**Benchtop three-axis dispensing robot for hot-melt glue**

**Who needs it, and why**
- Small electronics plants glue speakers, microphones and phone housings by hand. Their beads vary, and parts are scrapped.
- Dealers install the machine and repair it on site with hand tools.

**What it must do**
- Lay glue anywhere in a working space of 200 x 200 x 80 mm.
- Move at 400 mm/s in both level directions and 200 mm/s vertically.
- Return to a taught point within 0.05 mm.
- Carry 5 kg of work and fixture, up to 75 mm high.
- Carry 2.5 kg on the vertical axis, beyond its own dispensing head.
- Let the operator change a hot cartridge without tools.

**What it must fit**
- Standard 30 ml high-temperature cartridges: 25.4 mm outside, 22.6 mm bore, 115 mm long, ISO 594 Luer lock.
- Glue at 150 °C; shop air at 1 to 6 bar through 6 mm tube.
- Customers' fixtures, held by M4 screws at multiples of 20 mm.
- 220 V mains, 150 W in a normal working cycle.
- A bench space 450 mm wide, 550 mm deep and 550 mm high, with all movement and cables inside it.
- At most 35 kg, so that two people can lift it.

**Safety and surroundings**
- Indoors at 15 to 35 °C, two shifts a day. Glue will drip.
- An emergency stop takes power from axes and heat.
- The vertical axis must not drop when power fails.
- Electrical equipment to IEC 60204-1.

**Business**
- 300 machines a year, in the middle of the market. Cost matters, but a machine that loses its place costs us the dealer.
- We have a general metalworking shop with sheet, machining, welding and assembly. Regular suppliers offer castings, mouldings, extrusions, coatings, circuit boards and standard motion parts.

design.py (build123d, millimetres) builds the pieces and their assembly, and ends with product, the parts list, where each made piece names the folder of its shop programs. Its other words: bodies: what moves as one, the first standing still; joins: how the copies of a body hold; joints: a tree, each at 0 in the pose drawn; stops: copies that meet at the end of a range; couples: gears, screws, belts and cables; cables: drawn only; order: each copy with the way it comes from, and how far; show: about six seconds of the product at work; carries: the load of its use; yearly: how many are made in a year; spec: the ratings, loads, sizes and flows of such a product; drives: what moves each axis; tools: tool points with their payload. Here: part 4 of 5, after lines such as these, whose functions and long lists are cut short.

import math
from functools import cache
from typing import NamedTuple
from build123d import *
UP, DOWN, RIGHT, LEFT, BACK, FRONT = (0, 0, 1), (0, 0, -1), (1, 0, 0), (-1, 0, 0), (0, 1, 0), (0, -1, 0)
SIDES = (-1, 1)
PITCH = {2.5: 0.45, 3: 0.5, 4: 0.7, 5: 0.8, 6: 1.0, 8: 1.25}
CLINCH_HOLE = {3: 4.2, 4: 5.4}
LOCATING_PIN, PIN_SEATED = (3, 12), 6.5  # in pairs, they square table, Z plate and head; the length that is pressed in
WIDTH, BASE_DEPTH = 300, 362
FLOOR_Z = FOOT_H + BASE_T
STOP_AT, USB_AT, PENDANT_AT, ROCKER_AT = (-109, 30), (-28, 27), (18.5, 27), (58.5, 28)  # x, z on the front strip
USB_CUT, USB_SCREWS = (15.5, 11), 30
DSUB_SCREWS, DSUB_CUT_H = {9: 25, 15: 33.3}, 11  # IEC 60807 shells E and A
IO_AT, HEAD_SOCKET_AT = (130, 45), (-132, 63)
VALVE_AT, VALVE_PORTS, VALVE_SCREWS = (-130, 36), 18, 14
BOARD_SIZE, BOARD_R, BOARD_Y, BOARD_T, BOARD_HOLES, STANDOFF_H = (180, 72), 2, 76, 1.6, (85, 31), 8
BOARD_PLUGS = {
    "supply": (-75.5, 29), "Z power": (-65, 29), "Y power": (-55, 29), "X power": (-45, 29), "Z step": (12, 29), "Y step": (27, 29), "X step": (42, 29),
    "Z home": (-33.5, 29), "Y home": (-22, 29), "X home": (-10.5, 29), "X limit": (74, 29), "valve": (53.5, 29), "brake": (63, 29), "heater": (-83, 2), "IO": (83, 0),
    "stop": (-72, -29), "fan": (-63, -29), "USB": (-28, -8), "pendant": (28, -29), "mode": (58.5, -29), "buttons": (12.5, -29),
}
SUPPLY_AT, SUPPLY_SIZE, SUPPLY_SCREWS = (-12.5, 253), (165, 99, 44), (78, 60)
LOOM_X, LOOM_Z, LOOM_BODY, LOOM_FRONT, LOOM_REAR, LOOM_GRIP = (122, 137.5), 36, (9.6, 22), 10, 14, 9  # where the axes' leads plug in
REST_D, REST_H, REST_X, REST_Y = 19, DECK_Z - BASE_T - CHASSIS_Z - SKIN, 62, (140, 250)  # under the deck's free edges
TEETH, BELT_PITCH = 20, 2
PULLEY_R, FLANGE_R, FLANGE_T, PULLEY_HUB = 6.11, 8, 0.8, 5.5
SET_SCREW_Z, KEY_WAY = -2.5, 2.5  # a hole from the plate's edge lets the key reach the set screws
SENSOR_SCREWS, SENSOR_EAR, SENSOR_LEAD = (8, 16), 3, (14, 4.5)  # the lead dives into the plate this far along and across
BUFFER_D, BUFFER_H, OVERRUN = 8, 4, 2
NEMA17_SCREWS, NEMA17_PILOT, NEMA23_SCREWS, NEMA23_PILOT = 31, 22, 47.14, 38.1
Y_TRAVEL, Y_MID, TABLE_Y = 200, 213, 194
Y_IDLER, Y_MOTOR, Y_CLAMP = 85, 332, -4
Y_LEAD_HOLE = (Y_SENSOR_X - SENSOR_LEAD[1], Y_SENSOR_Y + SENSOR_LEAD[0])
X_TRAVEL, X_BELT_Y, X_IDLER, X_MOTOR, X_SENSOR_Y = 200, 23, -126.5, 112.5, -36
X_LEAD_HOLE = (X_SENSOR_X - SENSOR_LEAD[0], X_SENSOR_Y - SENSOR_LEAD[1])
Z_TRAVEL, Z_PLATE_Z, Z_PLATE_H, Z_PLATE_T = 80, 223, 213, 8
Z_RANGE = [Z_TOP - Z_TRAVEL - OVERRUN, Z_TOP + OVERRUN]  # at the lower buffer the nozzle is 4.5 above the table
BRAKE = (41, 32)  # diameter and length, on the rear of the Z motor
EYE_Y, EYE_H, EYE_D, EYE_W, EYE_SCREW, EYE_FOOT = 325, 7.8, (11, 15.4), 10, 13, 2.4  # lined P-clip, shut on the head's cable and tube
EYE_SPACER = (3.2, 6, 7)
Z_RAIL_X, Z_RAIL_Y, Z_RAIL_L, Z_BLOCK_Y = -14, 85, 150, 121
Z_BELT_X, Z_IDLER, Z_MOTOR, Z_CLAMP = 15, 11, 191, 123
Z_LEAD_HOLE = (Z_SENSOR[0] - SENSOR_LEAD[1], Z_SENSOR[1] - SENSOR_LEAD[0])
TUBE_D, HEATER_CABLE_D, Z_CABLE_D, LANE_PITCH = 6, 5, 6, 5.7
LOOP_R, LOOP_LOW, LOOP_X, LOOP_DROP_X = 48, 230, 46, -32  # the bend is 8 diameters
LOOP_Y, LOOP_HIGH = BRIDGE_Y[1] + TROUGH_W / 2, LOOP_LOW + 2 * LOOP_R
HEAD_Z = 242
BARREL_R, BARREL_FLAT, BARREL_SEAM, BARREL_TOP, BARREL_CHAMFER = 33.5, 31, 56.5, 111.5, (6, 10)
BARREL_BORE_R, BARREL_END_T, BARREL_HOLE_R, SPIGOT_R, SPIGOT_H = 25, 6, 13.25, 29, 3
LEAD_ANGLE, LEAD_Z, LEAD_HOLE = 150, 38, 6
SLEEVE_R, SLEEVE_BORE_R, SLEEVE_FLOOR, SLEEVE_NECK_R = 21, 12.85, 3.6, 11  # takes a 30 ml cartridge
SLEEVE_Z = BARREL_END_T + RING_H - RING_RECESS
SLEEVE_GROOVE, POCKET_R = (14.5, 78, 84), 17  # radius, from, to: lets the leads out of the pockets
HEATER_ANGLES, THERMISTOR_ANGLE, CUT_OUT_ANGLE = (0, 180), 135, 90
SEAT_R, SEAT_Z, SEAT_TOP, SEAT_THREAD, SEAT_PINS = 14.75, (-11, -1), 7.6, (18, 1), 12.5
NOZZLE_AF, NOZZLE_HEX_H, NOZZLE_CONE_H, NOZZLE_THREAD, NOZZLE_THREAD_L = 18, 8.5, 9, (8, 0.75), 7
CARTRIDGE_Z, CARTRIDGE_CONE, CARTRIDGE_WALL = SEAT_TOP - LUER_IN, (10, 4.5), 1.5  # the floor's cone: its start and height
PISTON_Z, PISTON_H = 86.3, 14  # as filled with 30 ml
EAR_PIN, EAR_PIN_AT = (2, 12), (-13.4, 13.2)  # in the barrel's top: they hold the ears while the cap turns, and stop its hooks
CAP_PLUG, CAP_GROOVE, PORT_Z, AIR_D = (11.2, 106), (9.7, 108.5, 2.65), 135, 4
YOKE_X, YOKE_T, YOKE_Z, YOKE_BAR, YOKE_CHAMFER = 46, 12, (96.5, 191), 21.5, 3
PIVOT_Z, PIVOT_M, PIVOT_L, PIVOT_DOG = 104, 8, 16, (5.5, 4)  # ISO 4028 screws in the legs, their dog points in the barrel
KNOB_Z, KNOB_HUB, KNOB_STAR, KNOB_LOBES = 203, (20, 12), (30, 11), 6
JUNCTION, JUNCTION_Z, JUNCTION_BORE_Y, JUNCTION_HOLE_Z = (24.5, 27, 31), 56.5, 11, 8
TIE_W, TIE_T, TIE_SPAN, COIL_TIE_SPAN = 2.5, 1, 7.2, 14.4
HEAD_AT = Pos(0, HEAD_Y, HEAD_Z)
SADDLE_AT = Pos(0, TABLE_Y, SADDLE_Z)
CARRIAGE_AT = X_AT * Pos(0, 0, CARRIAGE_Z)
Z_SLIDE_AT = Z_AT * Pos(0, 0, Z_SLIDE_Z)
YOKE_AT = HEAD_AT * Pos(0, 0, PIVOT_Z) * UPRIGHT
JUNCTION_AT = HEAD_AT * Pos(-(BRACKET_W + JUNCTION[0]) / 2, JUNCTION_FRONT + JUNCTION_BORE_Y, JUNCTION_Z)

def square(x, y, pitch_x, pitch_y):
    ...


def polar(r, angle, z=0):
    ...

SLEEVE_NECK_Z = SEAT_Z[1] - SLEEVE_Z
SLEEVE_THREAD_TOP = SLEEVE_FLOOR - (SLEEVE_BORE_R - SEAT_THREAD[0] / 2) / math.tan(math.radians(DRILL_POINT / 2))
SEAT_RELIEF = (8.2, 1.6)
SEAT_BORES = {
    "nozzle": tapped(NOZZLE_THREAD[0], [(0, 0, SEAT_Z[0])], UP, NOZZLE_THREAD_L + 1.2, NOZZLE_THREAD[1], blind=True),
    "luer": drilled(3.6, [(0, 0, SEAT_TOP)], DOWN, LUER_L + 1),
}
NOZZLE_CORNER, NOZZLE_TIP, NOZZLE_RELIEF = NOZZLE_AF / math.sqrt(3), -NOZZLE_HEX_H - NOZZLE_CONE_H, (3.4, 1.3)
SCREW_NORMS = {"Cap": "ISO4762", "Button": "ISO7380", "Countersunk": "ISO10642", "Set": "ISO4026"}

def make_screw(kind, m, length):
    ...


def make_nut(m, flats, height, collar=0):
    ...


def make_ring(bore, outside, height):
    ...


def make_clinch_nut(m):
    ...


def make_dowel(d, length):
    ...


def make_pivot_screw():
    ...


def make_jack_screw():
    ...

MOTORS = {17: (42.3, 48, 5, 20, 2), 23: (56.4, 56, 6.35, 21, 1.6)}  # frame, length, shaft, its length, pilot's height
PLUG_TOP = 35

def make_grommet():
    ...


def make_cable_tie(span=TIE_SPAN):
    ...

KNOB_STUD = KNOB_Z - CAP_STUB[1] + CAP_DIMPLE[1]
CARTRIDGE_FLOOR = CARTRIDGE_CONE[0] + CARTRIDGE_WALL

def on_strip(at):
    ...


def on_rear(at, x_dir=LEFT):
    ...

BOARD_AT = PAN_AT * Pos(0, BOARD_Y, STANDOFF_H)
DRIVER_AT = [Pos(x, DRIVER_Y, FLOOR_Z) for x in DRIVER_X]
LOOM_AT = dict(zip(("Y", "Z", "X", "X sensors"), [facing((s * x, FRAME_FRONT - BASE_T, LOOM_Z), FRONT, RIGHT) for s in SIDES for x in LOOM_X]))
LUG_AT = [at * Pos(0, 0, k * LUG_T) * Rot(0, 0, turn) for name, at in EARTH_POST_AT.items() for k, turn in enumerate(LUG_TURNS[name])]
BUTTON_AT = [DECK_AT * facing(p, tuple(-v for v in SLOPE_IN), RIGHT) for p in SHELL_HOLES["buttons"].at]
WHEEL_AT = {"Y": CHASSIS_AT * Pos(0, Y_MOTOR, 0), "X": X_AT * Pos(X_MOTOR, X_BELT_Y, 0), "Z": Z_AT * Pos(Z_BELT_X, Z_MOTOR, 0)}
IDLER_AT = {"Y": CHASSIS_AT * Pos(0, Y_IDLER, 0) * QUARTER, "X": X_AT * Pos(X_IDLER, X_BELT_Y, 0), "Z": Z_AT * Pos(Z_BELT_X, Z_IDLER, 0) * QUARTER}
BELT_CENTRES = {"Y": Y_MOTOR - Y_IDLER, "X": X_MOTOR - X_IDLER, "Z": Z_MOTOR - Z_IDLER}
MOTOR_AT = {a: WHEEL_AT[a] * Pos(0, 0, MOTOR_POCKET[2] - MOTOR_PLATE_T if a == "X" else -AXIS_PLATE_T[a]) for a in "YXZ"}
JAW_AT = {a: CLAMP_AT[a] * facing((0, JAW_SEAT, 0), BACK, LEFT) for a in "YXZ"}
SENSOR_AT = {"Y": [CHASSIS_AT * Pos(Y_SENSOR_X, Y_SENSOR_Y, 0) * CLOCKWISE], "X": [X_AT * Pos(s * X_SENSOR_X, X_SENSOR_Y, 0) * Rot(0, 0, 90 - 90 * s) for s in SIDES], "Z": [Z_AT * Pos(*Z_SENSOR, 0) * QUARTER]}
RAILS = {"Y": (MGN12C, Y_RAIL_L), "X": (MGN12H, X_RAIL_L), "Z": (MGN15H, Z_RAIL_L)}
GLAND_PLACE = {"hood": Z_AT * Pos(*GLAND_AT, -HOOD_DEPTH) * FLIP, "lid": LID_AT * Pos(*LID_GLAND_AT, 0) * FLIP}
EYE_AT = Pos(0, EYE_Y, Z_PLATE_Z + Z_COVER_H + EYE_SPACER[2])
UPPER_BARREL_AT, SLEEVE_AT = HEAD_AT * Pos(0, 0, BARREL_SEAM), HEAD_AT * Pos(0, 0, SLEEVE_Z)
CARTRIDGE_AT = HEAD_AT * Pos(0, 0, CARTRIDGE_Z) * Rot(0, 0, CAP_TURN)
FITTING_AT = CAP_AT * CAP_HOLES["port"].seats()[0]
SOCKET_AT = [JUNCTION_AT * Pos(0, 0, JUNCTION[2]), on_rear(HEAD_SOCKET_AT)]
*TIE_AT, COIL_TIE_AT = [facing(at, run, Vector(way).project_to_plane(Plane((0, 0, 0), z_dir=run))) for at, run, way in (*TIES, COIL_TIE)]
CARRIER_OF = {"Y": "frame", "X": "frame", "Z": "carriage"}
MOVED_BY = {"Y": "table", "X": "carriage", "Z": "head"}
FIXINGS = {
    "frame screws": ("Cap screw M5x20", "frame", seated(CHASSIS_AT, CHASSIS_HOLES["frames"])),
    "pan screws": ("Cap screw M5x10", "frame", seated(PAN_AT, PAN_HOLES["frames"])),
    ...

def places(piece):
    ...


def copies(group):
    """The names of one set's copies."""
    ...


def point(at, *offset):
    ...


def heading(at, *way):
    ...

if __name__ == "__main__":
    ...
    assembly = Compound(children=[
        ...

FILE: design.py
        *[at * make_cable_tie() for at in TIE_AT],  # Cable tie
        COIL_TIE_AT * make_cable_tie(COIL_TIE_SPAN),  # Coil tie-1

        *[at * make_screw("Button", 3, 5) for at in places("Button screw M3x5")],  # Button screw M3x5
        *[at * make_screw("Button", 3, 8) for at in places("Button screw M3x8")],  # Button screw M3x8
        *[at * make_screw("Button", 3, 16) for at in places("Button screw M3x16")],  # Button screw M3x16
        *[at * make_screw("Button", 4, 8) for at in places("Button screw M4x8")],  # Button screw M4x8
        *[at * make_screw("Cap", 2.5, 8) for at in places("Cap screw M2.5x8")],  # Cap screw M2.5x8
        *[at * make_screw("Cap", 2.5, 10) for at in places("Cap screw M2.5x10")],  # Cap screw M2.5x10
        *[at * make_screw("Cap", 3, 8) for at in places("Cap screw M3x8")],  # Cap screw M3x8
        *[at * make_screw("Cap", 3, 10) for at in places("Cap screw M3x10")],  # Cap screw M3x10
        *[at * make_screw("Cap", 3, 12) for at in places("Cap screw M3x12")],  # Cap screw M3x12
        *[at * make_screw("Cap", 3, 16) for at in places("Cap screw M3x16")],  # Cap screw M3x16
        *[at * make_screw("Cap", 3, 25) for at in places("Cap screw M3x25")],  # Cap screw M3x25
        *[at * make_screw("Cap", 4, 8) for at in places("Cap screw M4x8")],  # Cap screw M4x8
        *[at * make_screw("Cap", 4, 10) for at in places("Cap screw M4x10")],  # Cap screw M4x10
        *[at * make_screw("Cap", 4, 12) for at in places("Cap screw M4x12")],  # Cap screw M4x12
        *[at * make_screw("Cap", 4, 16) for at in places("Cap screw M4x16")],  # Cap screw M4x16
        *[at * make_screw("Cap", 4, 20) for at in places("Cap screw M4x20")],  # Cap screw M4x20
        *[at * make_screw("Cap", 5, 10) for at in places("Cap screw M5x10")],  # Cap screw M5x10
        *[at * make_screw("Cap", 5, 16) for at in places("Cap screw M5x16")],  # Cap screw M5x16
        *[at * make_screw("Cap", 5, 20) for at in places("Cap screw M5x20")],  # Cap screw M5x20
        *[at * make_screw("Cap", 6, 20) for at in places("Cap screw M6x20")],  # Cap screw M6x20
        *[at * make_screw("Cap", 6, 25) for at in places("Cap screw M6x25")],  # Cap screw M6x25
        *[at * make_screw("Countersunk", 3, 8) for at in places("Countersunk screw M3x8")],  # Countersunk screw M3x8
        *[at * make_screw("Countersunk", 4, 16) for at in places("Countersunk screw M4x16")],  # Countersunk screw M4x16
        *[at * make_screw("Set", 3, 4) for at in places("Set screw M3x4")],  # Set screw M3x4
        *[at * make_clinch_nut(3) for at in places("Clinch nut M3")],  # Clinch nut M3
        *[at * make_clinch_nut(4) for at in places("Clinch nut M4")],  # Clinch nut M4
        *[at * make_ring(3, CLINCH_HOLE[3], STANDOFF_H) for at in places("Standoff M3x8")],  # Standoff M3x8
        *[at * make_ring(*EYE_SPACER) for at in places("Spacer")],  # Spacer
        *[at * make_nut(3, 5.5, 2.4, 1.6) for at in places("Lock nut M3")],  # Lock nut M3
        *[at * make_nut(4, 7, 3.2) for at in places("Nut M4")],  # Nut M4
        *[at * make_nut(16, 19, 3) for at in places("Panel nut M16")],  # Panel nut M16
        *[at * make_nut(12, 15, 3) for at in places("Panel nut M12")],  # Panel nut M12
        *[at * make_nut(12, 18, 6) for at in places("Gland nut")],  # Gland nut
        *[at * make_ring(4.3, 9, 0.8) for at in places("Washer M4")],  # Washer M4
        *[at * make_ring(4.3, 8, 0.8) for at in places("Lock washer M4")],  # Lock washer M4
        *[at * make_grommet() for at in places("Grommet")],  # Grommet
        *[at * make_jack_screw() for at in places("Jack screw")],  # Jack screw
        *[at * make_pivot_screw() for at in places("Pivot screw")],  # Pivot screw
        *[at * make_dowel(*LOCATING_PIN) for at in places("Locating pin")],  # Locating pin
        *[at * make_dowel(*EAR_PIN) for at in places("Ear pin")],  # Ear pin
    ])


# ---------------------------------------------------------------- product

def made(folder, material, finish, **more):
    return {"folder": folder, "material": material, "finish": finish, **more}


def bought(name, finish, material, grams, *threads):
    return {"bought": name, "finish": finish, "material": material, "grams": grams, **({"threads": list(threads)} if threads else {})}


def male(d, start, end, pitch=0):
    return {"male": True, "d": d, "pitch": pitch or PITCH[d], "from": [0, 0, start], "to": [0, 0, end]}


def female(d, start, end, at=(0, 0), pitch=0):
    return {"male": False, "d": d, "pitch": pitch or PITCH[d], "from": [*at, start], "to": [*at, end]}


def guide_pieces(axis, name, rail_grams, block_grams):
    guide = RAILS[axis][0]
    threads = [female(3, guide.height, guide.height - guide.thread, at) for at in square(0, 0, *guide.screws)]
    return {f"{axis} rail": bought(name, "steel", "steel", rail_grams), f"{axis} ball block": bought(name, "steel", "steel", block_grams, *threads)}


def pulley_piece(bore):
    threads = [{"male": False, "d": 3, "pitch": PITCH[3], "from": [x * FLANGE_R, y * FLANGE_R, SET_SCREW_Z], "to": [x * bore / 2, y * bore / 2, SET_SCREW_Z]} for x, y in ((1, 0), (0, 1))]
    return bought(f"GT2 pulley, 20 teeth, bore {bore}", "aluminium", "aluminium", 7, *threads)


def screw_piece(name):
    kind, _, size = name.split()
    return {"bought": f"{SCREW_NORMS[kind]} {size}", "finish": "stainless steel"}


ALU, STEEL, SHEET, STAINLESS, BRASS = "aluminium 6061-T6", "mild steel S235", "steel DC01", "stainless steel 304", "brass C360"
CLEAR, BLACK, GOLD, WHITE, BRUSHED = "anodised aluminium", "#141416 anodised aluminium", "#c9a04e anodised aluminium", "#e9eaf2 paint", "stainless steel"
MOTOR_57, MOTOR_42 = "stepper motor NEMA 23, 56 long, 1.2 N m, 2.8 A", "stepper motor NEMA 17, 48 long, 0.59 N m, 2 A"
HARD_CLINCH = {"material": "stainless steel 420", "finish": "stainless steel"}  # the hardened kind, made for stainless sheet
BRAKE_MOTOR, LOOM = f"{MOTOR_42}, with power-off brake 0.5 N m, 24 V 5 W", "keyed connector, 10 ways at 4.2 pitch, 9 A, for a panel"
DRIVER, STOP_SWITCH = "microstepping driver 24 V, 3.2 A peak, 5 V opto inputs", "emergency stop switch 16 mm, twist release, normally closed, 3 A"
CARTRIDGE, FITTING, KNOB = "high-temperature hot-melt cartridge 30 ml with piston and Luer lock, 180 C", "push-in fitting M5 for 6 mm tube", f"star knob 30 with M5 x {KNOB_STUD:g} stud"
NEMA17_THREADS = [female(3, 0, -4.5, at) for at in square(0, 0, NEMA17_SCREWS, NEMA17_SCREWS)]

PIECES = {
    "Chassis": made("chassis", STEEL, "zinc steel"),
    "Side frame": made("side_frame", STEEL, "zinc steel"),
    "Socket plate": made("socket_plate", STAINLESS, BRUSHED),
    "Pan": made("pan", STAINLESS, BRUSHED),
    "Shell": made("shell", STAINLESS, BRUSHED),
    "Motion board": made("motion_board", "FR4", "green plastic"),
    "Bearing spacer": made("bearing_spacer", "stainless steel 303", BRUSHED),
    **{f"{a} idler pin": made(f"{a.lower()}_idler_pin", "alloy steel 42CrMo4", "blackened steel") for a in "YXZ"},  # from toughened bar: 290 MPa when the Y motor stalls
    "Tension block": made("tension_block", ALU, "aluminium"),
    "Tapped tension block": made("tapped_tension_block", ALU, "aluminium"),
    "Belt clamp": made("belt_clamp", ALU, "aluminium"),
    "Long belt clamp": made("long_belt_clamp", ALU, "aluminium"),
    "Belt jaw": made("belt_jaw", STAINLESS, BRUSHED),
    "Flag": made("flag", STAINLESS, BRUSHED),
    "Long flag": made("long_flag", STAINLESS, BRUSHED),
    "Y end block": made("y_end_block", ALU, CLEAR),
    "Y cover": made("y_cover", STAINLESS, BRUSHED),
    "Saddle": made("saddle", ALU, CLEAR),
    "Table carrier": made("table_carrier", ALU, CLEAR),
    "Fixture plate": made("fixture_plate", ALU, CLEAR),
    "Datum pin": made("datum_pin", "stainless steel 303", BRUSHED),
    "Left column": made("left_column", ALU, CLEAR),
    "Right column": made("right_column", ALU, CLEAR),
    "Column duct": made("column_duct", STAINLESS, "polished stainless steel"),
    "Beam": made("beam", ALU, BLACK),
    "Motor plate": made("motor_plate", ALU, "aluminium"),
    "X end block": made("x_end_block", ALU, BLACK),
    "Bridge housing": made("bridge_housing", SHEET, WHITE),
    "Bridge lid": made("bridge_lid", SHEET, WHITE),
    "Cable trough": made("cable_trough", SHEET, WHITE),
    "Front strip": made("front_strip", SHEET, WHITE),
    "X carriage": made("x_carriage", ALU, BLACK),
    "Z plate": made("z_plate", ALU, CLEAR),
    "Z housing": made("z_housing", SHEET, WHITE),
    "Motor hood": made("motor_hood", SHEET, WHITE),
    "Cable arm": made("cable_arm", SHEET, WHITE),
    "Z slide": made("z_slide", ALU, CLEAR),
    "Z stop block": made("z_stop_block", ALU, "aluminium"),
    "Tool plate": made("tool_plate", ALU, CLEAR),
    "Heat pad": made("heat_pad", "phenolic laminate", "brown plastic"),
    "Head bracket": made("head_bracket", ALU, GOLD),
    "Lower barrel": made("lower_barrel", ALU, GOLD),
    "Upper barrel": made("upper_barrel", ALU, GOLD),
    "Insulating ring": made("insulating_ring", "phenolic laminate", "brown plastic"),  # glass cloth grade: it doesn't creep under the sleeve's screws
    "Heater sleeve": made("heater_sleeve", ALU, GOLD, threads=[female(SEAT_THREAD[0], SLEEVE_NECK_Z, SLEEVE_THREAD_TOP, pitch=SEAT_THREAD[1])]),
    "Nozzle seat": made("nozzle_seat", BRASS, "brass", threads=[male(SEAT_THREAD[0], SEAT_Z[1] + SEAT_RELIEF[1], SEAT_TOP, SEAT_THREAD[1]), female(NOZZLE_THREAD[0], SEAT_Z[0], SEAT_Z[0] + SEAT_BORES["nozzle"].depth, pitch=NOZZLE_THREAD[1])]),
    "Nozzle": made("nozzle", BRASS, "brass", threads=[male(NOZZLE_THREAD[0], NOZZLE_RELIEF[1], NOZZLE_THREAD_L, NOZZLE_THREAD[1])]),
    "Air cap": made("air_cap", ALU, GOLD),
    "Cap grip": made("cap_grip", "phenolic laminate", "brown plastic"),
    "Hook spacer": made("hook_spacer", ALU, GOLD),
    "Cap hook": made("cap_hook", ALU, GOLD),
    "Yoke": made("yoke", ALU, GOLD),
    "Connector block": made("connector_block", ALU, GOLD),

    "Foot": bought("rubber foot 30 x 15 with M6 stud", "black rubber", "rubber", 18, male(6, 0, -12)),
    "Deck rest": {"bought": f"FOOT {REST_D}x{REST_H}"},
    "Power supply": bought("enclosed power supply, 110/220 V to 24 V 10 A 240 W", "aluminium", "aluminium", 650, *[female(3, 0, 5, at) for at in square(0, 0, *SUPPLY_SCREWS)]),
    "Stepper driver": bought(DRIVER, "black paint", "aluminium", 110),
    "Driver terminals": bought(DRIVER, "green plastic", "brass", 12),
    "Mains inlet": bought("IEC C14 inlet 250 V with switch, 3.15 A fuse and filter", "black plastic", "PA6 V0", 60),
    "Fan": bought("fan 50 x 10, 24 V 1.5 W", "black plastic", "PBT-GF30", 20),
    "Air valve": bought("3/2 solenoid valve 24 V 2.5 W, 8 bar, with 6 mm push-in ports", "aluminium", "aluminium", 75, *[female(3, 0, -6, (s * VALVE_SCREWS / 2, 0)) for s in SIDES]),
    "Earth stud": {"bought": "STUD M4x10", **HARD_CLINCH},
    "Earth lug": bought("ring terminal M4", "tin", "copper", 1),
    "Push button": bought("push button switch 16 mm, stainless, 24 V 2 A", "polished stainless steel", "stainless steel", 14, male(16, 0, -12, 1)),
    "Latching button": bought("latching push button switch 16 mm, stainless, 24 V 2 A", "polished stainless steel", "stainless steel", 14, male(16, 0, -12, 1)),
    "Stop switch": bought(STOP_SWITCH, "dark grey plastic", "PA6", 10, male(16, 0, -12, 1)),
    "Stop mushroom": bought(STOP_SWITCH, "#d01818 plastic", "PA6", 4),
    "USB socket": bought("USB A panel socket with lead", "black plastic", "PVC", 12, *[female(3, 0, -6, (s * USB_SCREWS / 2, 0)) for s in SIDES]),
    "Pendant socket": bought("D-sub socket DE-9", "nickel", "steel", 5, *[female(3, 0, -5, (s * DSUB_SCREWS[9] / 2, 0)) for s in SIDES]),
    "Pendant socket insert": bought("D-sub socket DE-9", "black plastic", "PBT-GF30", 2),
    "IO socket": bought("D-sub socket DA-15", "nickel", "steel", 7, *[female(3, 0, -5, (s * DSUB_SCREWS[15] / 2, 0)) for s in SIDES]),
    "IO socket insert": bought("D-sub socket DA-15", "black plastic", "PBT-GF30", 3),
    "Mode switch": {"bought": "SWITCH rocker", "finish": "black plastic"},
    "Heater socket": bought("round panel socket GX12, 4 pins, 5 A", "nickel", "brass", 6, male(12, 0, -7, 1), male(12, 2, 8, 1)),
    "Heater plug": bought("round cable plug GX12, 4 pins, 5 A", "nickel", "brass", 12, female(12, 3, 8, pitch=1)),
    "Loom socket": bought(LOOM, "white plastic", "PA6 V0", 6),
    "Loom plug": bought(LOOM, "white plastic", "PA6 V0", 5),
    "Motor 57": bought(MOTOR_57, "black paint", "steel", 530),
    "Rotor 57": bought(MOTOR_57, "steel", "steel", 170),
    "Motor 42": bought(MOTOR_42, "black paint", "steel", 320, *NEMA17_THREADS),
    "Rotor 42": bought(MOTOR_42, "steel", "steel", 70),
    "Brake motor 42": bought(BRAKE_MOTOR, "black paint", "steel", 520, *NEMA17_THREADS),
    "Brake rotor 42": bought(BRAKE_MOTOR, "steel", "steel", 80),
    "Pulley 57": pulley_piece(MOTORS[23][2]),
    "Pulley 42": pulley_piece(MOTORS[17][2]),
    "Idler": bought("GT2 idler pulley, 20 teeth, for two 684 bearings", "aluminium", "aluminium", 2.5),
    "Bearing inner ring": {"bought": "BEARING 684"},
    "Bearing outer ring": {"bought": "BEARING 684"},
    "Circlip": {"bought": "DIN6799 3.2"},
    **{f"{a} belt": bought(f"endless toothed belt GT2 x 10, {2 * BELT_CENTRES[a] + TEETH * BELT_PITCH:g} long", "black rubber", "rubber", 7) for a in "YXZ"},
    "Home sensor": bought("slotted optical sensor, 5 mm gap, 24 V, NPN", "black plastic", "PC", 3),
    "Buffer pad": bought("self-adhesive rubber buffer 20 x 8 x 4, 70 Shore A", "black rubber", "rubber", 0.8),
    "Buffer": bought("rubber buffer 8 x 4 with M3 stud", "black rubber", "rubber", 1, male(3, 0, -6)),
    **guide_pieces("Y", "linear guide MGN12C, 275 long", 179, 34),
    **guide_pieces("X", "linear guide MGN12H, 250 long", 163, 54),
    **guide_pieces("Z", "linear guide MGN15H, 150 long, preloaded", 159, 92),
    "Column dowel": {"bought": "ISO2338 5x16"},
    "Beam dowel": {"bought": "ISO2338 4x12"},
    "Sleeve pin": {"bought": "ISO2338 4x16", "finish": "stainless steel"},
    "Locating pin": {"bought": "ISO2338 3x12"},
    "Ear pin": {"bought": "ISO2338 2x12", "finish": "stainless steel"},
    "Cable gland": {"bought": "GLAND M12", "finish": "black plastic"},
    "Grommet": bought("sleeve grommet 3.5 x 8 for a 5.5 hole", "black rubber", "rubber", 0.2),
    "Cable eye": bought("lined nylon P-clip 11 for an M3 screw", "black plastic", "PA6", 1),
    "Cable tie": bought("cable tie 2.5 x 60", "white plastic", "PA6", 0.2),
    "Coil tie": bought("cable tie 2.5 x 100", "white plastic", "PA6", 0.3),
    "Loop strap": bought("cable tie 4.8 x 120", "black plastic", "PA6", 0.6),
    "Heater": bought("cartridge heater 4 x 35, 12 V 40 W", "stainless steel", "stainless steel", 3),
    "Thermistor": bought("thermistor probe 3 x 15, NTC 100k, 250 C", "stainless steel", "stainless steel", 1),
    "Thermal fuse": bought("thermal fuse 216 C 10 A, holding temperature 185 C or more, sleeved", "tin", "copper", 2),  # glass-fibre sleeving; its leads are crimped
    "Cartridge": bought(CARTRIDGE, "white plastic", "PA6-GF30", 45),
    "Cartridge piston": bought(CARTRIDGE, "white plastic", "PTFE", 2),
    "Cap seal": {"bought": "ORING 19x2", "material": "rubber FKM"},
    "Air fitting": bought(FITTING, "brass", "brass", 7, male(5, 0, -4)),
    "Release collar": bought(FITTING, "#1428d8 plastic", "acetal (POM)", 0.3),
    "Knob": bought(KNOB, "black plastic", "bakelite", 12),
    "Knob screw": bought(KNOB, "zinc steel", "steel", 9, male(5, 0, KNOB_STUD)),
    "Lead gland": bought("cable gland M8 x 1", "nickel", "brass", 4, male(8, 0, -6, 1)),

    **{name: screw_piece(name) for name, _, _ in FIXINGS.values() if name.split()[0] in SCREW_NORMS},
    "Clinch nut M3": {"bought": "CLINCH M3", **HARD_CLINCH},
    "Clinch nut M4": {"bought": "CLINCH M4", **HARD_CLINCH},
    "Standoff M3x8": {"bought": "STANDOFF M3x8", **HARD_CLINCH},
    "Spacer": bought("spacer sleeve 3.2 x 6 x 7", "nickel", "brass", 1),
    "Lock nut M3": {"bought": "ISO10511 M3"},
    "Nut M4": {"bought": "ISO4032 M4"},
    "Washer M4": {"bought": "ISO7089 M4"},
    "Lock washer M4": bought("toothed lock washer DIN 6798 A4.3", "stainless steel", "stainless steel", 0.2),
    "Gland nut": {"bought": "ISO4035 M12x1.5"},
    "Panel nut M16": bought("panel nut M16 x 1", "nickel", "brass", 3, female(16, 0, 3, pitch=1)),
    "Panel nut M12": bought("panel nut M12 x 1", "nickel", "brass", 2, female(12, 0, 3, pitch=1)),
    "Jack screw": bought("D-sub jack screw M3", "nickel", "brass", 1, male(3, 0, -5)),
    "Pivot screw": bought("dog point set screw ISO 4028 M8 x 16, 45H", "blackened steel", "steel", 4.5, male(PIVOT_M, 0, PIVOT_DOG[1] - PIVOT_L)),
}


def named(piece, *numbers):
    return [f"{piece}-{n}" for n in numbers]


NUMBER = {"Y": 1, "X": 2, "Z": 3}
MOTOR = {"Y": "Motor 57-1", "X": "Motor 42-1", "Z": "Brake motor 42-1"}
ROTOR = {"Y": "Rotor 57-1", "X": "Rotor 42-1", "Z": "Brake rotor 42-1"}
PULLEY = {"Y": "Pulley 57-1", "X": "Pulley 42-1", "Z": "Pulley 42-2"}
BELT_CLAMP = {"Y": "Belt clamp-1", "X": "Long belt clamp-1", "Z": "Belt clamp-2"}
FLAG = {"Y": "Flag-1", "X": "Long flag-1", "Z": "Flag-2"}
PIN_SEAT = {"Y": "Tapped tension block-1", "X": "Tension block-1", "Z": "Z plate-1"}
BEARINGS = {a: (2 * n - 1, 2 * n) for a, n in NUMBER.items()}

BODIES = {
    "frame": ["Chassis-1"],
    "table": ["Saddle-1", "Table carrier-1", "Fixture plate-1", "Datum pin-1", *named("Y ball block", 1, 2, 3, 4)],
    "carriage": ["X carriage-1", *named("X ball block", 1, 2), "Z plate-1", "Z rail-1", "Z housing-1", "Motor hood-1", "Cable gland-1", "Cable eye-1", "Cable arm-1", "Loop strap-2", "Bearing spacer-3", MOTOR["Z"], "Z belt-1",
                 "Z idler pin-1", "Circlip-3", *named("Bearing inner ring", *BEARINGS["Z"]), "Home sensor-4", *named("Z stop block", 1, 2), *named("Buffer", 1, 2)],
    "head": ["Z slide-1", "Z ball block-1", "Z stop block-3", "Tool plate-1", "Heat pad-1", "Head bracket-1", "Lower barrel-1", "Upper barrel-1", *named("Insulating ring", 1, 2), *named("Sleeve pin", 1, 2), "Heater sleeve-1",
             *named("Heater", 1, 2), "Thermistor-1", "Thermal fuse-1", "Nozzle seat-1", "Nozzle-1", "Cartridge-1", "Air cap-1", "Cap grip-1", *named("Hook spacer", 1, 2), *named("Cap hook", 1, 2), "Cap seal-1",
             "Air fitting-1", "Release collar-1", "Connector block-1", "Lead gland-1", "Heater socket-1", "Heater plug-1", *named("Cable tie", 1, 2)],
    "piston": ["Cartridge piston-1"],
    "yoke": ["Yoke-1"],
    "knob": ["Knob-1", "Knob screw-1"],
    **{f"{a} rotor": [ROTOR[a], PULLEY[a]] for a in "YXZ"},
    **{f"{a} idler": [f"Idler-{NUMBER[a]}", *named("Bearing outer ring", *BEARINGS[a])] for a in "YXZ"},
}
for axis in "YXZ":
    BODIES[MOVED_BY[axis]] += [BELT_CLAMP[axis], f"Belt jaw-{NUMBER[axis]}", FLAG[axis]]
for fixing, (_, body, _) in FIXINGS.items():
    BODIES[body] += copies(fixing)

JOINS = [
    *[[name, "Pan-1", "press"] for name in copies("skirt nuts") + copies("driver nuts") + copies("inlet nuts") + copies("standoffs") + named("Earth stud", 1, 2)],
    ["Earth stud-3", "Shell-1", "press"],
    *[[name, "Bridge lid-1", "press"] for name in copies("lid nuts") + copies("trough nuts")],
    *[[name, seat, "press"] for group, seat in (("eye nut", "Motor hood-1"), ("arm nuts", "Cable arm-1"), ("table pins", "Saddle-1"), ("Z plate pins", "X carriage-1"),
                                                ("bracket pins", "Tool plate-1"), ("ear pins", "Upper barrel-1"), ("Y grommets", "Chassis-1"), ("X grommets", "Beam-1"),
                                                ("Z grommets", "Z plate-1")) for name in copies(group)],
    ["Loop strap-1", "Cable trough-1", "tie"],
    ["Loop strap-2", "Cable arm-1", "tie"],
    *[[f"Loom socket-{n}", f"Socket plate-{(n + 1) // 2}", "snap"] for n in (1, 2, 3, 4)],
    ["Mode switch-1", "Pan-1", "snap"],
    *[[name, "Chassis-1", "glue"] for name in named("Deck rest", 1, 2, 3, 4)],  # self-adhesive
    *[[f"Buffer pad-{n}", seat, "glue"] for n, seat in enumerate(named("Y end block", 1, 2) + named("X end block", 1, 2), 1)],  # self-adhesive
    *[[name, "Lower barrel-1", "press"] for name in named("Sleeve pin", 1, 2)],
    *[[name, "Yoke-1", "glue"] for name in copies("pivot screws")],  # set flush, with thread locker
    ["Cartridge-1", "Nozzle seat-1", "press"],  # the Luer cone, pushed in and drawn out by hand
    ["Datum pin-1", "Fixture plate-1", "press"],
    *[[name, "Chassis-1", "press"] for name in named("Column dowel", 1, 2)],
    *[[name, "Beam-1", "press"] for name in named("Beam dowel", 1, 2, 3, 4)],
    *[[f"{a} idler pin-1", PIN_SEAT[a], "press"] for a in "YXZ"],
    *[[f"Bearing outer ring-{n}", f"Idler-{NUMBER[a]}", "press"] for a in "YXZ" for n in BEARINGS[a]],
    *[[name, "Heater sleeve-1", "glue"] for name in ("Heater-1", "Heater-2", "Thermistor-1")],  # heat-conducting ceramic cement
    ["Cap grip-1", "Air cap-1", "glue"],  # silicone for 250 C
    ["Thermal fuse-1", "Heater sleeve-1", "glue"],  # soft heat-conducting silicone for 250 C: a spent fuse draws out by its leads
]

Y_RANGE = [Y_MID - TABLE_Y + s * (Y_TRAVEL / 2 + OVERRUN) for s in SIDES]
X_RANGE = [s * (X_TRAVEL / 2 + OVERRUN) for s in SIDES]
PISTON_RANGE = [CARTRIDGE_FLOOR - PISTON_Z, CAP_PLUG[1] - CARTRIDGE_Z - PISTON_Z - PISTON_H]
KNOB_BACK, YOKE_SWING = 2880, [-20, 140]
KNOB_OUT = 360 * (YOKE_Z[1] - KNOB_Z + KNOB_STUD) / PITCH[5]
DEGREES_A_MM = 360 / (TEETH * BELT_PITCH)
TURN_SENSE = {"Y": 1, "X": -1, "Z": 1}

JOINTS = [
    {"name": "Y", "type": "slide", "on": "frame", "moves": "table", "at": point(SADDLE_AT), "axis": BACK, "range": Y_RANGE},
    {"name": "X", "type": "slide", "on": "frame", "moves": "carriage", "at": point(CARRIAGE_AT), "axis": RIGHT, "range": X_RANGE},
    {"name": "Z", "type": "slide", "on": "carriage", "moves": "head", "at": point(Z_SLIDE_AT, Z_RAIL_X, Z_BLOCK_Y, 0), "axis": UP, "range": Z_RANGE},
    *[{"name": f"{a} {part}", "type": "hinge", "on": CARRIER_OF[a], "moves": f"{a} {part}", "at": point(at[a]), "axis": heading(at[a])} for a in "YXZ" for part, at in (("rotor", WHEEL_AT), ("idler", IDLER_AT))],
    {"name": "piston", "type": "slide", "on": "head", "moves": "piston", "at": point(CARTRIDGE_AT, 0, 0, PISTON_Z), "axis": UP, "range": PISTON_RANGE, "holds_by": "load"},
    {"name": "yoke", "type": "hinge", "on": "head", "moves": "yoke", "at": point(YOKE_AT), "axis": RIGHT, "range": YOKE_SWING, "after": {"knob": KNOB_BACK}, "holds_by": ["Knob screw-1", "Air cap-1"]},
    {"name": "knob", "type": "screw", "on": "yoke", "moves": "knob", "at": point(HEAD_AT, 0, 0, YOKE_Z[1]), "axis": UP, "pitch": PITCH[5], "range": [0, KNOB_OUT], "comes_out": True},
]
BUFFERS = {"Y": named("Buffer pad", 1, 2), "X": named("Buffer pad", 3, 4), "Z": named("Buffer", 1, 2)}
STOPS = [{"joint": a, "at": end, "between": [striker, buffer]}
         for a, ends, striker in (("Y", Y_RANGE, "Saddle-1"), ("X", X_RANGE, "X carriage-1"), ("Z", Z_RANGE, "Z stop block-3")) for end, buffer in zip(ends, BUFFERS[a])]
STOPS += [{"joint": "piston", "at": end, "between": ["Cartridge piston-1", stop]} for end, stop in zip(PISTON_RANGE, ("Cartridge-1", "Air cap-1"))]
COUPLES = [
    *[{"follows": f"{a} rotor", "drive": a, "ratio": TURN_SENSE[a] * DEGREES_A_MM, "between": [PULLEY[a], BELT_CLAMP[a]], "belt": f"{a} belt-1"} for a in "YXZ"],
    *[{"follows": f"{a} idler", "drive": f"{a} rotor", "between": [f"Idler-{NUMBER[a]}", PULLEY[a]], "belt": f"{a} belt-1"} for a in "YXZ"],
]


# ---------------------------------------------------------------- cables and tubes

def lead(d, finish, *way, radius=0):
    """A cable from corner to corner, each rounded as widely as radius and room allow. A name in the way is the body
    that carries the corners after it, and a number is their radius."""
    body, corners, radii = "frame", [], []
    for item in way:
        if isinstance(item, str):
            body = item
        elif isinstance(item, (int, float)):
            radius = item
        else:
            corners.append((body, Vector(item)))
            radii.append(radius or 3.3 * d)
    runs = [b - a for (_, a), (_, b) in zip(corners, corners[1:])]
    turns = [0, *[math.tan(math.radians(a.get_angle(b)) / 2) for a, b in zip(runs, runs[1:])], 0]
    room = [run.length / (turns[k] + turns[k + 1] + 0.001) for k, run in enumerate(runs)]
    through = [(*corners[0], runs[0])]
    for k, (body, corner) in enumerate(corners[1:-1]):
        reach = min(radii[k + 1], room[k], room[k + 1]) * turns[k + 1]
        through += [(body, corner - runs[k].normalized() * reach, runs[k]), (body, corner + runs[k + 1].normalized() * reach, runs[k + 1])]
    through.append((*corners[-1], runs[-1]))
    apart = [p for p, after in zip(through, through[1:]) if (after[1] - p[1]).length > 1] + through[-1:]
    return {"d": d, "finish": finish, "through": [[body, [round(v, 2) for v in at], [round(v, 3) for v in run.normalized()]] for body, at, run in apart]}


def pair(d, apart, *way):
    """Two wires side by side."""
    return [lead(d, finish, *[Vector(corner) + Vector(apart) * s for corner in way]) for s, finish in zip(SIDES, ("red plastic", "black plastic"))]


def rise(foot, level):
    return [tuple(foot), (foot[0], foot[1], level)]


def drop(level, foot):
    return rise(foot, level)[::-1]


def plug(name):
    return point(BOARD_AT, *BOARD_PLUGS[name], BOARD_T + 6)


def terminal(axis, kind):
    return point(DRIVER_AT["ZYX".index(axis)], 22.5, {"step": -24, "power": 3.5, "motor": 22.5}[kind], 17)


def supply_terminal(number):
    return point(Pos(*SUPPLY_AT, FLOOR_Z), SUPPLY_SIZE[0] / 2 - 6, 47 - 9.5 * number, 17.5)


def from_sensor(at, side):
    """Out of the fork and down through the plate."""
    along, aside = SENSOR_LEAD[0], side * SENSOR_LEAD[1]
    return [point(at, -3, aside, 7), point(at, -along, aside, 7)]


def into_loom(name, dx, level):
    """Forward over the socket plate at that level, down, and back into the plug."""
    x, y, z = point(LOOM_AT[name], dx, 0, LOOM_FRONT + LOOM_GRIP)
    bend = (level - z) / 2
    return [bend, (x, y - bend, level), (x, y - bend, z), (x, y, z)]


def from_loom(name, dz):
    """Out of the socket's back."""
    return [point(LOOM_AT[name], 0, dz, -LOOM_REAR - run) for run in (0, 16)]


def hank(at, r, top, pitch, corners, first):
    """Spare length, laid down clockwise in flat turns."""
    return [r, *[Vector(*at, top - pitch * k / 4) + Vector(polar(r * math.sqrt(2), first - 90 * k)) for k in range(corners)], 0]


def rolling(lane):
    """Down the arm, along its shelf, round the rolling bend and back along the trough to its strap."""
    y, far = LOOP_Y + lane * LANE_PITCH, LOOP_X + LOOP_R
    return [3 * TUBE_D, (LOOP_DROP_X, y, LOOP_HIGH + 32), (LOOP_DROP_X, y, LOOP_HIGH), LOOP_R, (far, y, LOOP_HIGH), "frame", (far, y, LOOP_LOW)]


def head_lead(start, dx=0, dy=0):
    """From that height in the connector block, down through its gland and round into the barrel's hole."""
    hole = [Vector(point(HEAD_AT, *polar(r, LEAD_ANGLE, LEAD_Z))) + Vector(polar(dy, LEAD_ANGLE + 90, -dx)) for r in (BARREL_R + 5, WIRE_R)]
    return [7, *rise(point(JUNCTION_AT, dx, dy, start), 265 + dx), (-41 - dx, 227 + dy, 265 + dx), hole[0], 2.5, hole[1], 7]


def head_wire(number, angle, start):
    """From the head's socket and up between barrel and sleeve to the element at that angle."""
    level = SLEEVE_Z + SLEEVE_GROOVE[2] - 1
    climb = [point(HEAD_AT, *polar(WIRE_R, LEAD_ANGLE + (start - LEAD_ANGLE) * k / 4, LEAD_Z + 12 + (level - LEAD_Z - 12) * k / 4)) for k in range(5)]
    return lead(1.6, HOT, "head", *head_lead(JUNCTION[2] - 11, *square(0, 0, 1.7, 1.7)[number]), *climb, *drop(HEAD_Z + level, point(SLEEVE_AT, *polar(POCKET_R, angle, SLEEVE_GROOVE[1]))))


def head_link(angle):
    """Along the sleeve's groove, from a heater to the thermal fuse."""
    ends = [point(SLEEVE_AT, *polar(POCKET_R, a, SLEEVE_GROOVE[1])) for a in (angle, CUT_OUT_ANGLE)]
    level = SLEEVE_GROOVE[2] - 1
    return lead(1.6, HOT, "head", *rise(ends[0], HEAD_Z + SLEEVE_Z + level), point(SLEEVE_AT, *polar(SLEEVE_R, (angle + CUT_OUT_ANGLE) / 2, level)), *drop(HEAD_Z + SLEEVE_Z + level, ends[1]))


def coil_corner(k):
    """Spare supply tube, clear of the table's rear end: two and a half turns of eight corners each, wound from the bottom."""
    r = (53 + 0.35 * k) / math.cos(math.pi / 8)
    x, z, _ = polar(r, 45 * k - 57.5)
    return (-117 + x + 0.4 * k, 446 - 0.78 * k, 142 + z + 0.45 * k)


SHEATH, GREY, HOT, TUBE = "black rubber", "grey plastic", "black silicone", "clear"
ACROSS, ASLANT, WIRE_R = (1.25, 0, 0), (0.6, 1.1, 0.6), (BARREL_BORE_R + SLEEVE_R) / 2
LUG = [point(at, -11, 0, 4) for at in LUG_AT]
EYE_Z = point(EYE_AT, 0, 0, EYE_H)[2]
TUBE_LANE, HEATER_LANE, Z_LANE = (LOOP_Y + lane * LANE_PITCH for lane in (-1, 0, 1))
HOOD_IN, LID_IN = (Vector(point(GLAND_PLACE[name], 0, 0, -8)) for name in ("hood", "lid"))
INLET_Y, PORT_Y = BASE_DEPTH - 34, BASE_DEPTH + 3
OUTLET_Z, SUPPLY_PORT_Z = (VALVE_AT[1] + s * VALVE_PORTS / 2 for s in (1, -1))

# Rails
#   220 V   inlet with switch, fuse and filter -> supply, 1.1 A; the inlet, the supply and the shell each have an earth
#           wire to a stud in the pan; frames and chassis are screwed to the bare pan; only 24 V leaves the base
#   24 V    supply, 10 A -> board J1, two 1.5 mm2 wires. Three axes at their ratings (68 W, and 40 W in windings and drivers),
#           the heaters (80 W) and the rest (17 W) take 205 W together, 8.5 A; a working cycle takes under 150 W
#   24 V    relay K1 -> 4 A fuse -> heaters; K1 and K2 in series -> J2 to J4 -> drivers, 4.5 A at most. The drivers are charged
#           through 10 ohms before the relays close, and the controller reads the rail between the relays for a welded contact
#   24 V    the stop button's contact feeds both relay coils, the brake and the valve, 0.4 A
#   5 V     converter U2 on the board, 1 A: drivers' inputs, pendant, USB stick.  3.3 V: regulator U3, 0.1 A: controller
# Loads
#   Y, X, Z motor    3.2, 2.8 and 2.8 A peak from their drivers, four cores of 0.5 mm2; step, direction and enable from J5 to J7.
#                    A driver is off while its enable input is lit; Q6 lights all three, also with the controller in reset
#   Z brake          0.21 A from Q5 on J20, only while the Z driver holds; without power it holds 78 N, and head and payload weigh 43
#   home sensors     24 V, three cores each to J8 to J11; the drives run open loop
#   heaters          2 x 40 W in series with the thermal fuse, 3.3 A, switched by Q1; with the thermistor on four cores to J12
#   valve, fan       0.1 A from Q2 on J13; 0.06 A on J14
#   stop button J16, USB J17, pendant (RS232) J18, mode switch J19, push buttons J21, four inputs and four outputs J15
# On the board, the plugs of the supply (JST NV), the stop button (XA) and the brake (EH) fit no socket but their own.
# The pan is wired on the bench. All leads from the chassis end in four plugs, each keyed to its own socket, so the chassis lifts off.
# Z motor, brake and sensor share one nine-core cable for continuous flexing, which fans out inside the hood.
# Air comes regulated to 1 to 6 bar through the coil to the valve, which feeds the cap or vents it.
CABLES = [
    lead(2.5, "brown plastic", (61, INLET_Y, 47), *drop(47, supply_terminal(1))),
    lead(2.5, "blue plastic", (61, INLET_Y, 54), *drop(54, supply_terminal(2))),
    lead(2.5, "yellow plastic", (52, INLET_Y, 40), (LUG[0][0], 319, 40), *drop(31, LUG[0]), radius=12),
    lead(2.5, "yellow plastic", *rise(supply_terminal(3), 44), (LUG[1][0], 280, 44), *drop(36, LUG[1])),
    lead(2.5, "yellow plastic", LUG[3], (134, *LUG[3][1:]), (134, 14, 49), *hank((90, 22), 13, 45, 3.2, 18, 225), *drop(31, LUG[2])),
    *[lead(2.5, colour, *rise(supply_terminal(number), level), (supply_terminal(number)[0], 190, level), (x, 190, level), *drop(level, (x, *plug("supply")[1:])))
      for colour, number, x, level in (("red plastic", 6, plug("supply")[0] + 2, 60), ("black plastic", 5, plug("supply")[0] - 2, 63))],
    *[lead(3.5, SHEATH, *rise(plug(f"{a} power"), 50), *drop(50, terminal(a, "power"))) for a in "ZYX"],
    *[lead(3.5, GREY, *rise(plug(f"{a} step"), 45), *drop(45, terminal(a, "step"))) for a in "ZYX"],

    lead(4, SHEATH, *from_loom("Y", 7), (-122, 172, 56), (-20, 172, 56), *drop(54, terminal("Y", "motor"))),
    lead(4, SHEATH, *from_loom("Z", 7), (-137.5, 181.5, 50), *drop(50, terminal("Z", "motor"))),
    lead(4, SHEATH, *from_loom("X", 7), (122, 181.5, 50), *drop(50, terminal("X", "motor"))),
    lead(2, GREY, *from_loom("Y", 1), (-96, 96, 56), (-40, 96, 56), *drop(56, plug("Y home"))),
    lead(2, GREY, *from_loom("Z", 1), (-124, 100, 38), (-96, 100, 59), (-50, 100, 59), *drop(59, plug("Z home"))),
    lead(2.5, SHEATH, *from_loom("Z", -5), (-124, 104, 34), (-98, 108, 54), (-88, 100, 64), (-80, 92, 64), (40, 92, 64), *drop(64, plug("brake"))),
    lead(2, GREY, *from_loom("X sensors", 4), (124, 100, 50), (10, 98, 57), *drop(57, plug("X home"))),
    lead(2, GREY, *from_loom("X sensors", -2), (124, 105, 38), *drop(46, plug("X limit"))),

    lead(4, SHEATH, point(MOTOR_AT["Y"], -32, 0, -52), (-55, Y_MOTOR, 25), (-55, Y_MOTOR, 68), (-88, 250, 68), (-88, 50, 68), (-116, 27, 62), *into_loom("Y", -2, 60)[2:]),
    lead(2, GREY, *from_sensor(SENSOR_AT["Y"][0], -1), (*Y_LEAD_HOLE, 68), (-80, 52, 68), (-110, 25, 60), *into_loom("Y", 3, 54)[2:]),
    lead(4, SHEATH, *rise(point(MOTOR_AT["X"], 0, -26.15, -44), 263), (121.5, 340, 258), (121.5, 340, 62), (121.5, 120, 62), (133, 70, 62), (133, 25, 62), *into_loom("X", 0, 62)[2:]),
    lead(2, GREY, *from_sensor(SENSOR_AT["X"][0], 1), (-X_LEAD_HOLE[0], 350, 244.5), (127, 350, 244.5), (127, 345, 200), (127, 345, 66), (140, 290, 66), (140, 60, 66), *into_loom("X sensors", 2.5, 62)),
    lead(2, GREY, *from_sensor(SENSOR_AT["X"][1], -1), (X_LEAD_HOLE[0], 345, 244.5), (127, 345, 244.5), (127, 340, 200), (127, 340, 69), (137, 270, 66), (137, 60, 66), *into_loom("X sensors", -0.5, 62)),
    lead(Z_CABLE_D, SHEATH, "carriage", HOOD_IN, HOOD_IN + Vector(0, 49, 0), (HOOD_IN.X, HOOD_IN.Y + 49, 380), *rolling(1), 0, (-50, Z_LANE, LOOP_LOW), (LID_IN.X, 427, LOOP_LOW),
         (LID_IN.X, 427, LID_IN.Z), (LID_IN.X, 343, LID_IN.Z), (-124, 343, LID_IN.Z), (-124, 343, 72), (-124, 315, 72), (-137.5, 260, 72), *into_loom("Z", 0, 72)),
    lead(4, SHEATH, "carriage", HOOD_IN, HOOD_IN + Vector(0, -24, 0), (HOOD_IN.X, 305, 390.5), (Z_BELT_X, 305, 390.5), point(MOTOR_AT["Z"], 0, -23.5, -40)),
    lead(2.5, SHEATH, "carriage", HOOD_IN + Vector(2, 0, 2), HOOD_IN + Vector(2, -12, 3), point(MOTOR_AT["Z"], -BRAKE[0] / 2, 0, -MOTORS[17][1] - BRAKE[1] / 2)),
    lead(2, GREY, "carriage", HOOD_IN + Vector(-2, 0, 2), (Z_LEAD_HOLE[0], 330, 413), (Z_LEAD_HOLE[0], 300, Z_PLATE_Z + Z_LEAD_HOLE[1]), *from_sensor(SENSOR_AT["Z"][0], 1)[::-1]),

    *pair(1.5, ACROSS, point(on_strip(STOP_AT), 0, 0, -31), (STOP_AT[0], 46, 30), (-92, 63, 46), *drop(46, plug("stop"))),
    lead(3, SHEATH, point(on_strip(USB_AT), 0, 0, -27.5), (USB_AT[0], 37, 27), (USB_AT[0], 50, 50), *drop(50, plug("USB"))),
    lead(3, GREY, point(on_strip(PENDANT_AT), 0, 0, -7.5), (PENDANT_AT[0], 20, 27), (28, 28, 44), *drop(44, plug("pendant"))),
    *pair(1.5, ACROSS, point(on_strip(ROCKER_AT), 0, 0, -17), (ROCKER_AT[0], 27, 28), (ROCKER_AT[0], 33, 44), *drop(44, plug("mode"))),
    *[lead(3, GREY, *[point(at, dx, 0, z) for at, dx, z in ((a, 2.75, -27), (a, 2.75, -36), (b, -2.75, -36), (b, -2.75, -27))]) for a, b in zip(BUTTON_AT, BUTTON_AT[1:])],
    lead(3, GREY, point(BUTTON_AT[0], -2.75, 0, -27), point(BUTTON_AT[0], -2.75, 0, -36), (-12, 48, 58), (-30, 16, 49), *hank((-68, 23), 14, 47, 3.6, 15, 225),
         (-40, 30, 38), (-10, 30, 42), *drop(44, plug("buttons"))),
    lead(5, GREY, *rise(plug("IO"), 56), (88, 120, 56), (100, 135, 40), (IO_AT[0], 150, 38), (IO_AT[0], 260, IO_AT[1]), point(on_rear(IO_AT), 0, 0, -7.5)),
    *pair(1.5, ASLANT, *rise(plug("valve"), 67), (40, 126, 67), (-20, 128, 58), (-80, 128, 54), (VALVE_AT[0], 150, VALVE_AT[1]), point(on_rear(VALVE_AT), 0, 0, -43.5)),
    *pair(1.5, ASLANT, *rise(plug("fan"), 42), (-96, 70, 42), (-97, 105, 24), (-98, 328, 24), (-98, 334, 35), (-86, 338, 35), (-86, 350.5, 35)),
    lead(5, SHEATH, *rise(plug("heater"), 49), (-90, 120, 47), (-130, 140, 43), (-130, 250, 43), (HEAD_SOCKET_AT[0], 290, HEAD_SOCKET_AT[1]), point(SOCKET_AT[1], 0, 0, -11)),

    *[head_wire(number, angle, angle + turn) for number, (angle, turn) in enumerate(((HEATER_ANGLES[1], 50), (THERMISTOR_ANGLE, 50), (HEATER_ANGLES[0], 50), (THERMISTOR_ANGLE, -50)))],
    *[head_link(angle) for angle in HEATER_ANGLES],
    lead(4.4, HOT, "head", *head_lead(0)),  # sleeving over the four wires, gripped in the gland
    lead(HEATER_CABLE_D, SHEATH, "head", *rise(point(SOCKET_AT[0], 0, 0, PLUG_TOP - 2), 380), (-84, 228, 382), (-115, 246, 378), (-90, 256, 420), "carriage", (-48, 262, 452), (-3, 278, EYE_Z + 2),
         (-3, EYE_Y - 12, EYE_Z), 22, (-3, HEATER_LANE, EYE_Z), (-3, HEATER_LANE, 388), *rolling(0), 30, (-107, HEATER_LANE, LOOP_LOW),
         60, (-114, 406, 125), (HEAD_SOCKET_AT[0], 417, 92), (HEAD_SOCKET_AT[0], 417, HEAD_SOCKET_AT[1]), point(SOCKET_AT[1], 0, 0, PLUG_TOP - 2), radius=60),
    lead(TUBE_D, TUBE, "head", *[point(FITTING_AT, 0, 0, z) for z in (4, 18, 32)], (-84, 230, 374), (-127, 238, 372), (-97, 250, 420), "carriage", (-44, 252, 454), (4, 254, 457),
         (61, 256, 452), (61, 297, 448), (2.5, 297, EYE_Z), (2.5, EYE_Y - 6, EYE_Z), 22, (2.5, TUBE_LANE, EYE_Z), (2.5, TUBE_LANE, 388), *rolling(-1), 30, (-141, TUBE_LANE, LOOP_LOW),
         (-144, 421, OUTLET_Z), (VALVE_AT[0], 388, OUTLET_Z), (VALVE_AT[0], PORT_Y, OUTLET_Z), radius=60),
    lead(TUBE_D, TUBE, (VALVE_AT[0], PORT_Y, SUPPLY_PORT_Z), (VALVE_AT[0], 452, SUPPLY_PORT_Z), (-153, 452, 82), *[coil_corner(k) for k in range(21)], (-177, 429, 170), radius=70),
]


def put(names, way=None, travel=40, **more):
    return {"put": [names] if isinstance(names, str) else names, **({"from": way, "travel": travel} if way else {}), **more}


def fit(*groups, travel=0, sense=1):
    """Steps that bring sets of fasteners in along their own axes."""
    steps = {}
    for group in groups:
        size = FIXINGS[group][0].rpartition("x")[2]
        for name, at in zip(copies(group), FIXINGS[group][2]):
            way = [sense * v + 0.0 for v in heading(at)]
            steps.setdefault((group, *[round(v, 2) for v in way]), put([], way, travel or 25 + (int(size) if size.isdigit() else 0)))["put"].append(name)
    return list(steps.values())


def built(name, steps, way=None, travel=40, **more):
    """A group that is built aside and then put in."""
    return [{"group": name, "steps": steps}, put(f"@{name}", way, travel, **more)]


OUT = {a: heading(WHEEL_AT[a]) for a in "YXZ"}
BEHIND = {a: heading(WHEEL_AT[a], *DOWN) for a in "YXZ"}


def motor_steps(a):
    motor, pulley = put([MOTOR[a], ROTOR[a]]), [put(PULLEY[a], OUT[a]), *fit(f"{a} set screws")]
    if a == "X":
        return [*built("X motor", [motor, put("Motor plate-1", OUT[a]), *fit("X motor screws"), *pulley], BEHIND[a], 80), *fit("motor plate screws")]
    return [*built(f"{a} motor", [motor, *pulley], BEHIND[a], 80), *fit(f"{a} motor screws")]


def frame_steps(s, n):
    return built(f"side frame {n}", [put(f"Side frame-{n}"), put(f"Socket plate-{n}", FRONT), *fit(f"socket plate screws {s}"), put(named("Loom socket", 2 * n - 1, 2 * n), FRONT)], UP, 90)


def idler_steps(a):
    pin, (low, high) = f"{a} idler pin-1", [[f"Bearing inner ring-{n}", f"Bearing outer ring-{n}"] for n in BEARINGS[a]]
    seat = [put(pin, BEHIND[a])] if a == "Z" else [*built(f"{a} tensioner", [put(PIN_SEAT[a]), put(pin, BEHIND[a])], BEHIND[a]), *fit(f"{a} tension washers", f"{a} tension screws")]
    return [*seat, *built(f"{a} idler", [put(f"Idler-{NUMBER[a]}"), put(low, BEHIND[a]), put(f"Bearing spacer-{NUMBER[a]}", OUT[a]), put(high, OUT[a])], OUT[a]),
            put(f"Circlip-{NUMBER[a]}", path=[heading(IDLER_AT[a], 8, 0, 0), heading(IDLER_AT[a], 0, 0, 30)])]


def belt_steps(a):
    return [put(f"{a} belt-1", in_place="wound"), *built(f"{a} clamp", [put(BELT_CLAMP[a]), put(f"Belt jaw-{NUMBER[a]}", heading(JAW_AT[a])), *fit(f"{a} jaw screws")], OUT[a])]


def slide_steps(a, slide, *more):
    return [*built(f"{a} slide", [put(slide), put(FLAG[a], BEHIND[a]), *fit(f"{a} flag screws"), *more], OUT[a]), *fit(f"{a} block screws", f"{a} clamp screws")]


ORDER = [
    put("Pan-1"), *fit("skirt nuts", "driver nuts", "inlet nuts"), *fit("standoffs", sense=-1), put(named("Earth stud", 1, 2), DOWN),
    put("Mode switch-1", FRONT), put(["Stop switch-1", "Stop mushroom-1"], FRONT, 50), *fit("stop nut", travel=45),
    put("USB socket-1", BACK), *fit("usb screws"), put(["Pendant socket-1", "Pendant socket insert-1"], BACK), put(["IO socket-1", "IO socket insert-1"], FRONT), *fit("jack screws"),
    put("Mains inlet-1", BACK, 50), *fit("inlet screws"), put("Fan-1", FRONT), *fit("fan screws", "fan nuts"),
    put("Heater socket-2", BACK), *fit("socket nut"), put("Air valve-1", FRONT), *fit("valve screws"),
    *[put(lug, UP) for lug in named("Earth lug", 1, 2)], *fit("rear earth washer", "rear earth nut"), put("Power supply-1", UP, 90), *fit("supply screws"),
    *[put([f"Stepper driver-{n}", f"Driver terminals-{n}"], UP, 90) for n in (1, 2, 3)], *fit("driver screws"),
    put("Motion board-1", UP, 90), *fit("board screws"), *frame_steps(-1, 1), *frame_steps(1, 2), *fit("pan screws"), put(named("Foot", 1, 2, 3, 4), DOWN),
    *built("chassis", [
        put("Chassis-1"), put(named("Column dowel", 1, 2), UP), put(named("Deck rest", 1, 2, 3, 4), UP), *motor_steps("Y"),
        put(named("Y rail", 1, 2), UP), *fit("Y rail screws"), put(named("Y ball block", 2, 4), FRONT, 220), put(named("Y ball block", 1, 3), FRONT, 190),
        put("Home sensor-1", UP), *fit("Y sensor screws", "Y grommets"), *idler_steps("Y"), *belt_steps("Y"), *slide_steps("Y", "Saddle-1", *fit("table pins")),
        *built("front end", [put("Y end block-1"), put("Buffer pad-1", BACK)], UP), *built("rear end", [put("Y end block-2"), put("Buffer pad-2", FRONT)], UP), *fit("Y end screws"),
        *built("bridge", [
            put("Beam-1"), put(named("Beam dowel", 1, 2), LEFT), put(named("Beam dowel", 3, 4), RIGHT),
            put(named("X rail", 1, 2), FRONT), *fit("X rail screws"), put(named("X ball block", 1, 2), LEFT, 180), *motor_steps("X"),
            put(named("Home sensor", 2, 3), FRONT), *fit("X sensor screws", "X grommets"), *idler_steps("X"), *belt_steps("X"), *slide_steps("X", "X carriage-1", *fit("Z plate pins")),
            *built("left end", [put("X end block-1"), put("Buffer pad-3", RIGHT)], FRONT), *built("right end", [put("X end block-2"), put("Buffer pad-4", LEFT)], FRONT), *fit("X end screws"),
            put("Left column-1", LEFT), *fit("beam screws -1"), put("Right column-1", RIGHT), *fit("beam screws 1")], UP, 60),
        *fit("column screws")], UP, 100),
    *fit("frame screws"), put(named("Loom plug", 1, 2, 3, 4), path=[[0, -12, 0], [0, 0, 80]]), put("Earth lug-3", UP), *fit("front earth washer", "front earth nut"),
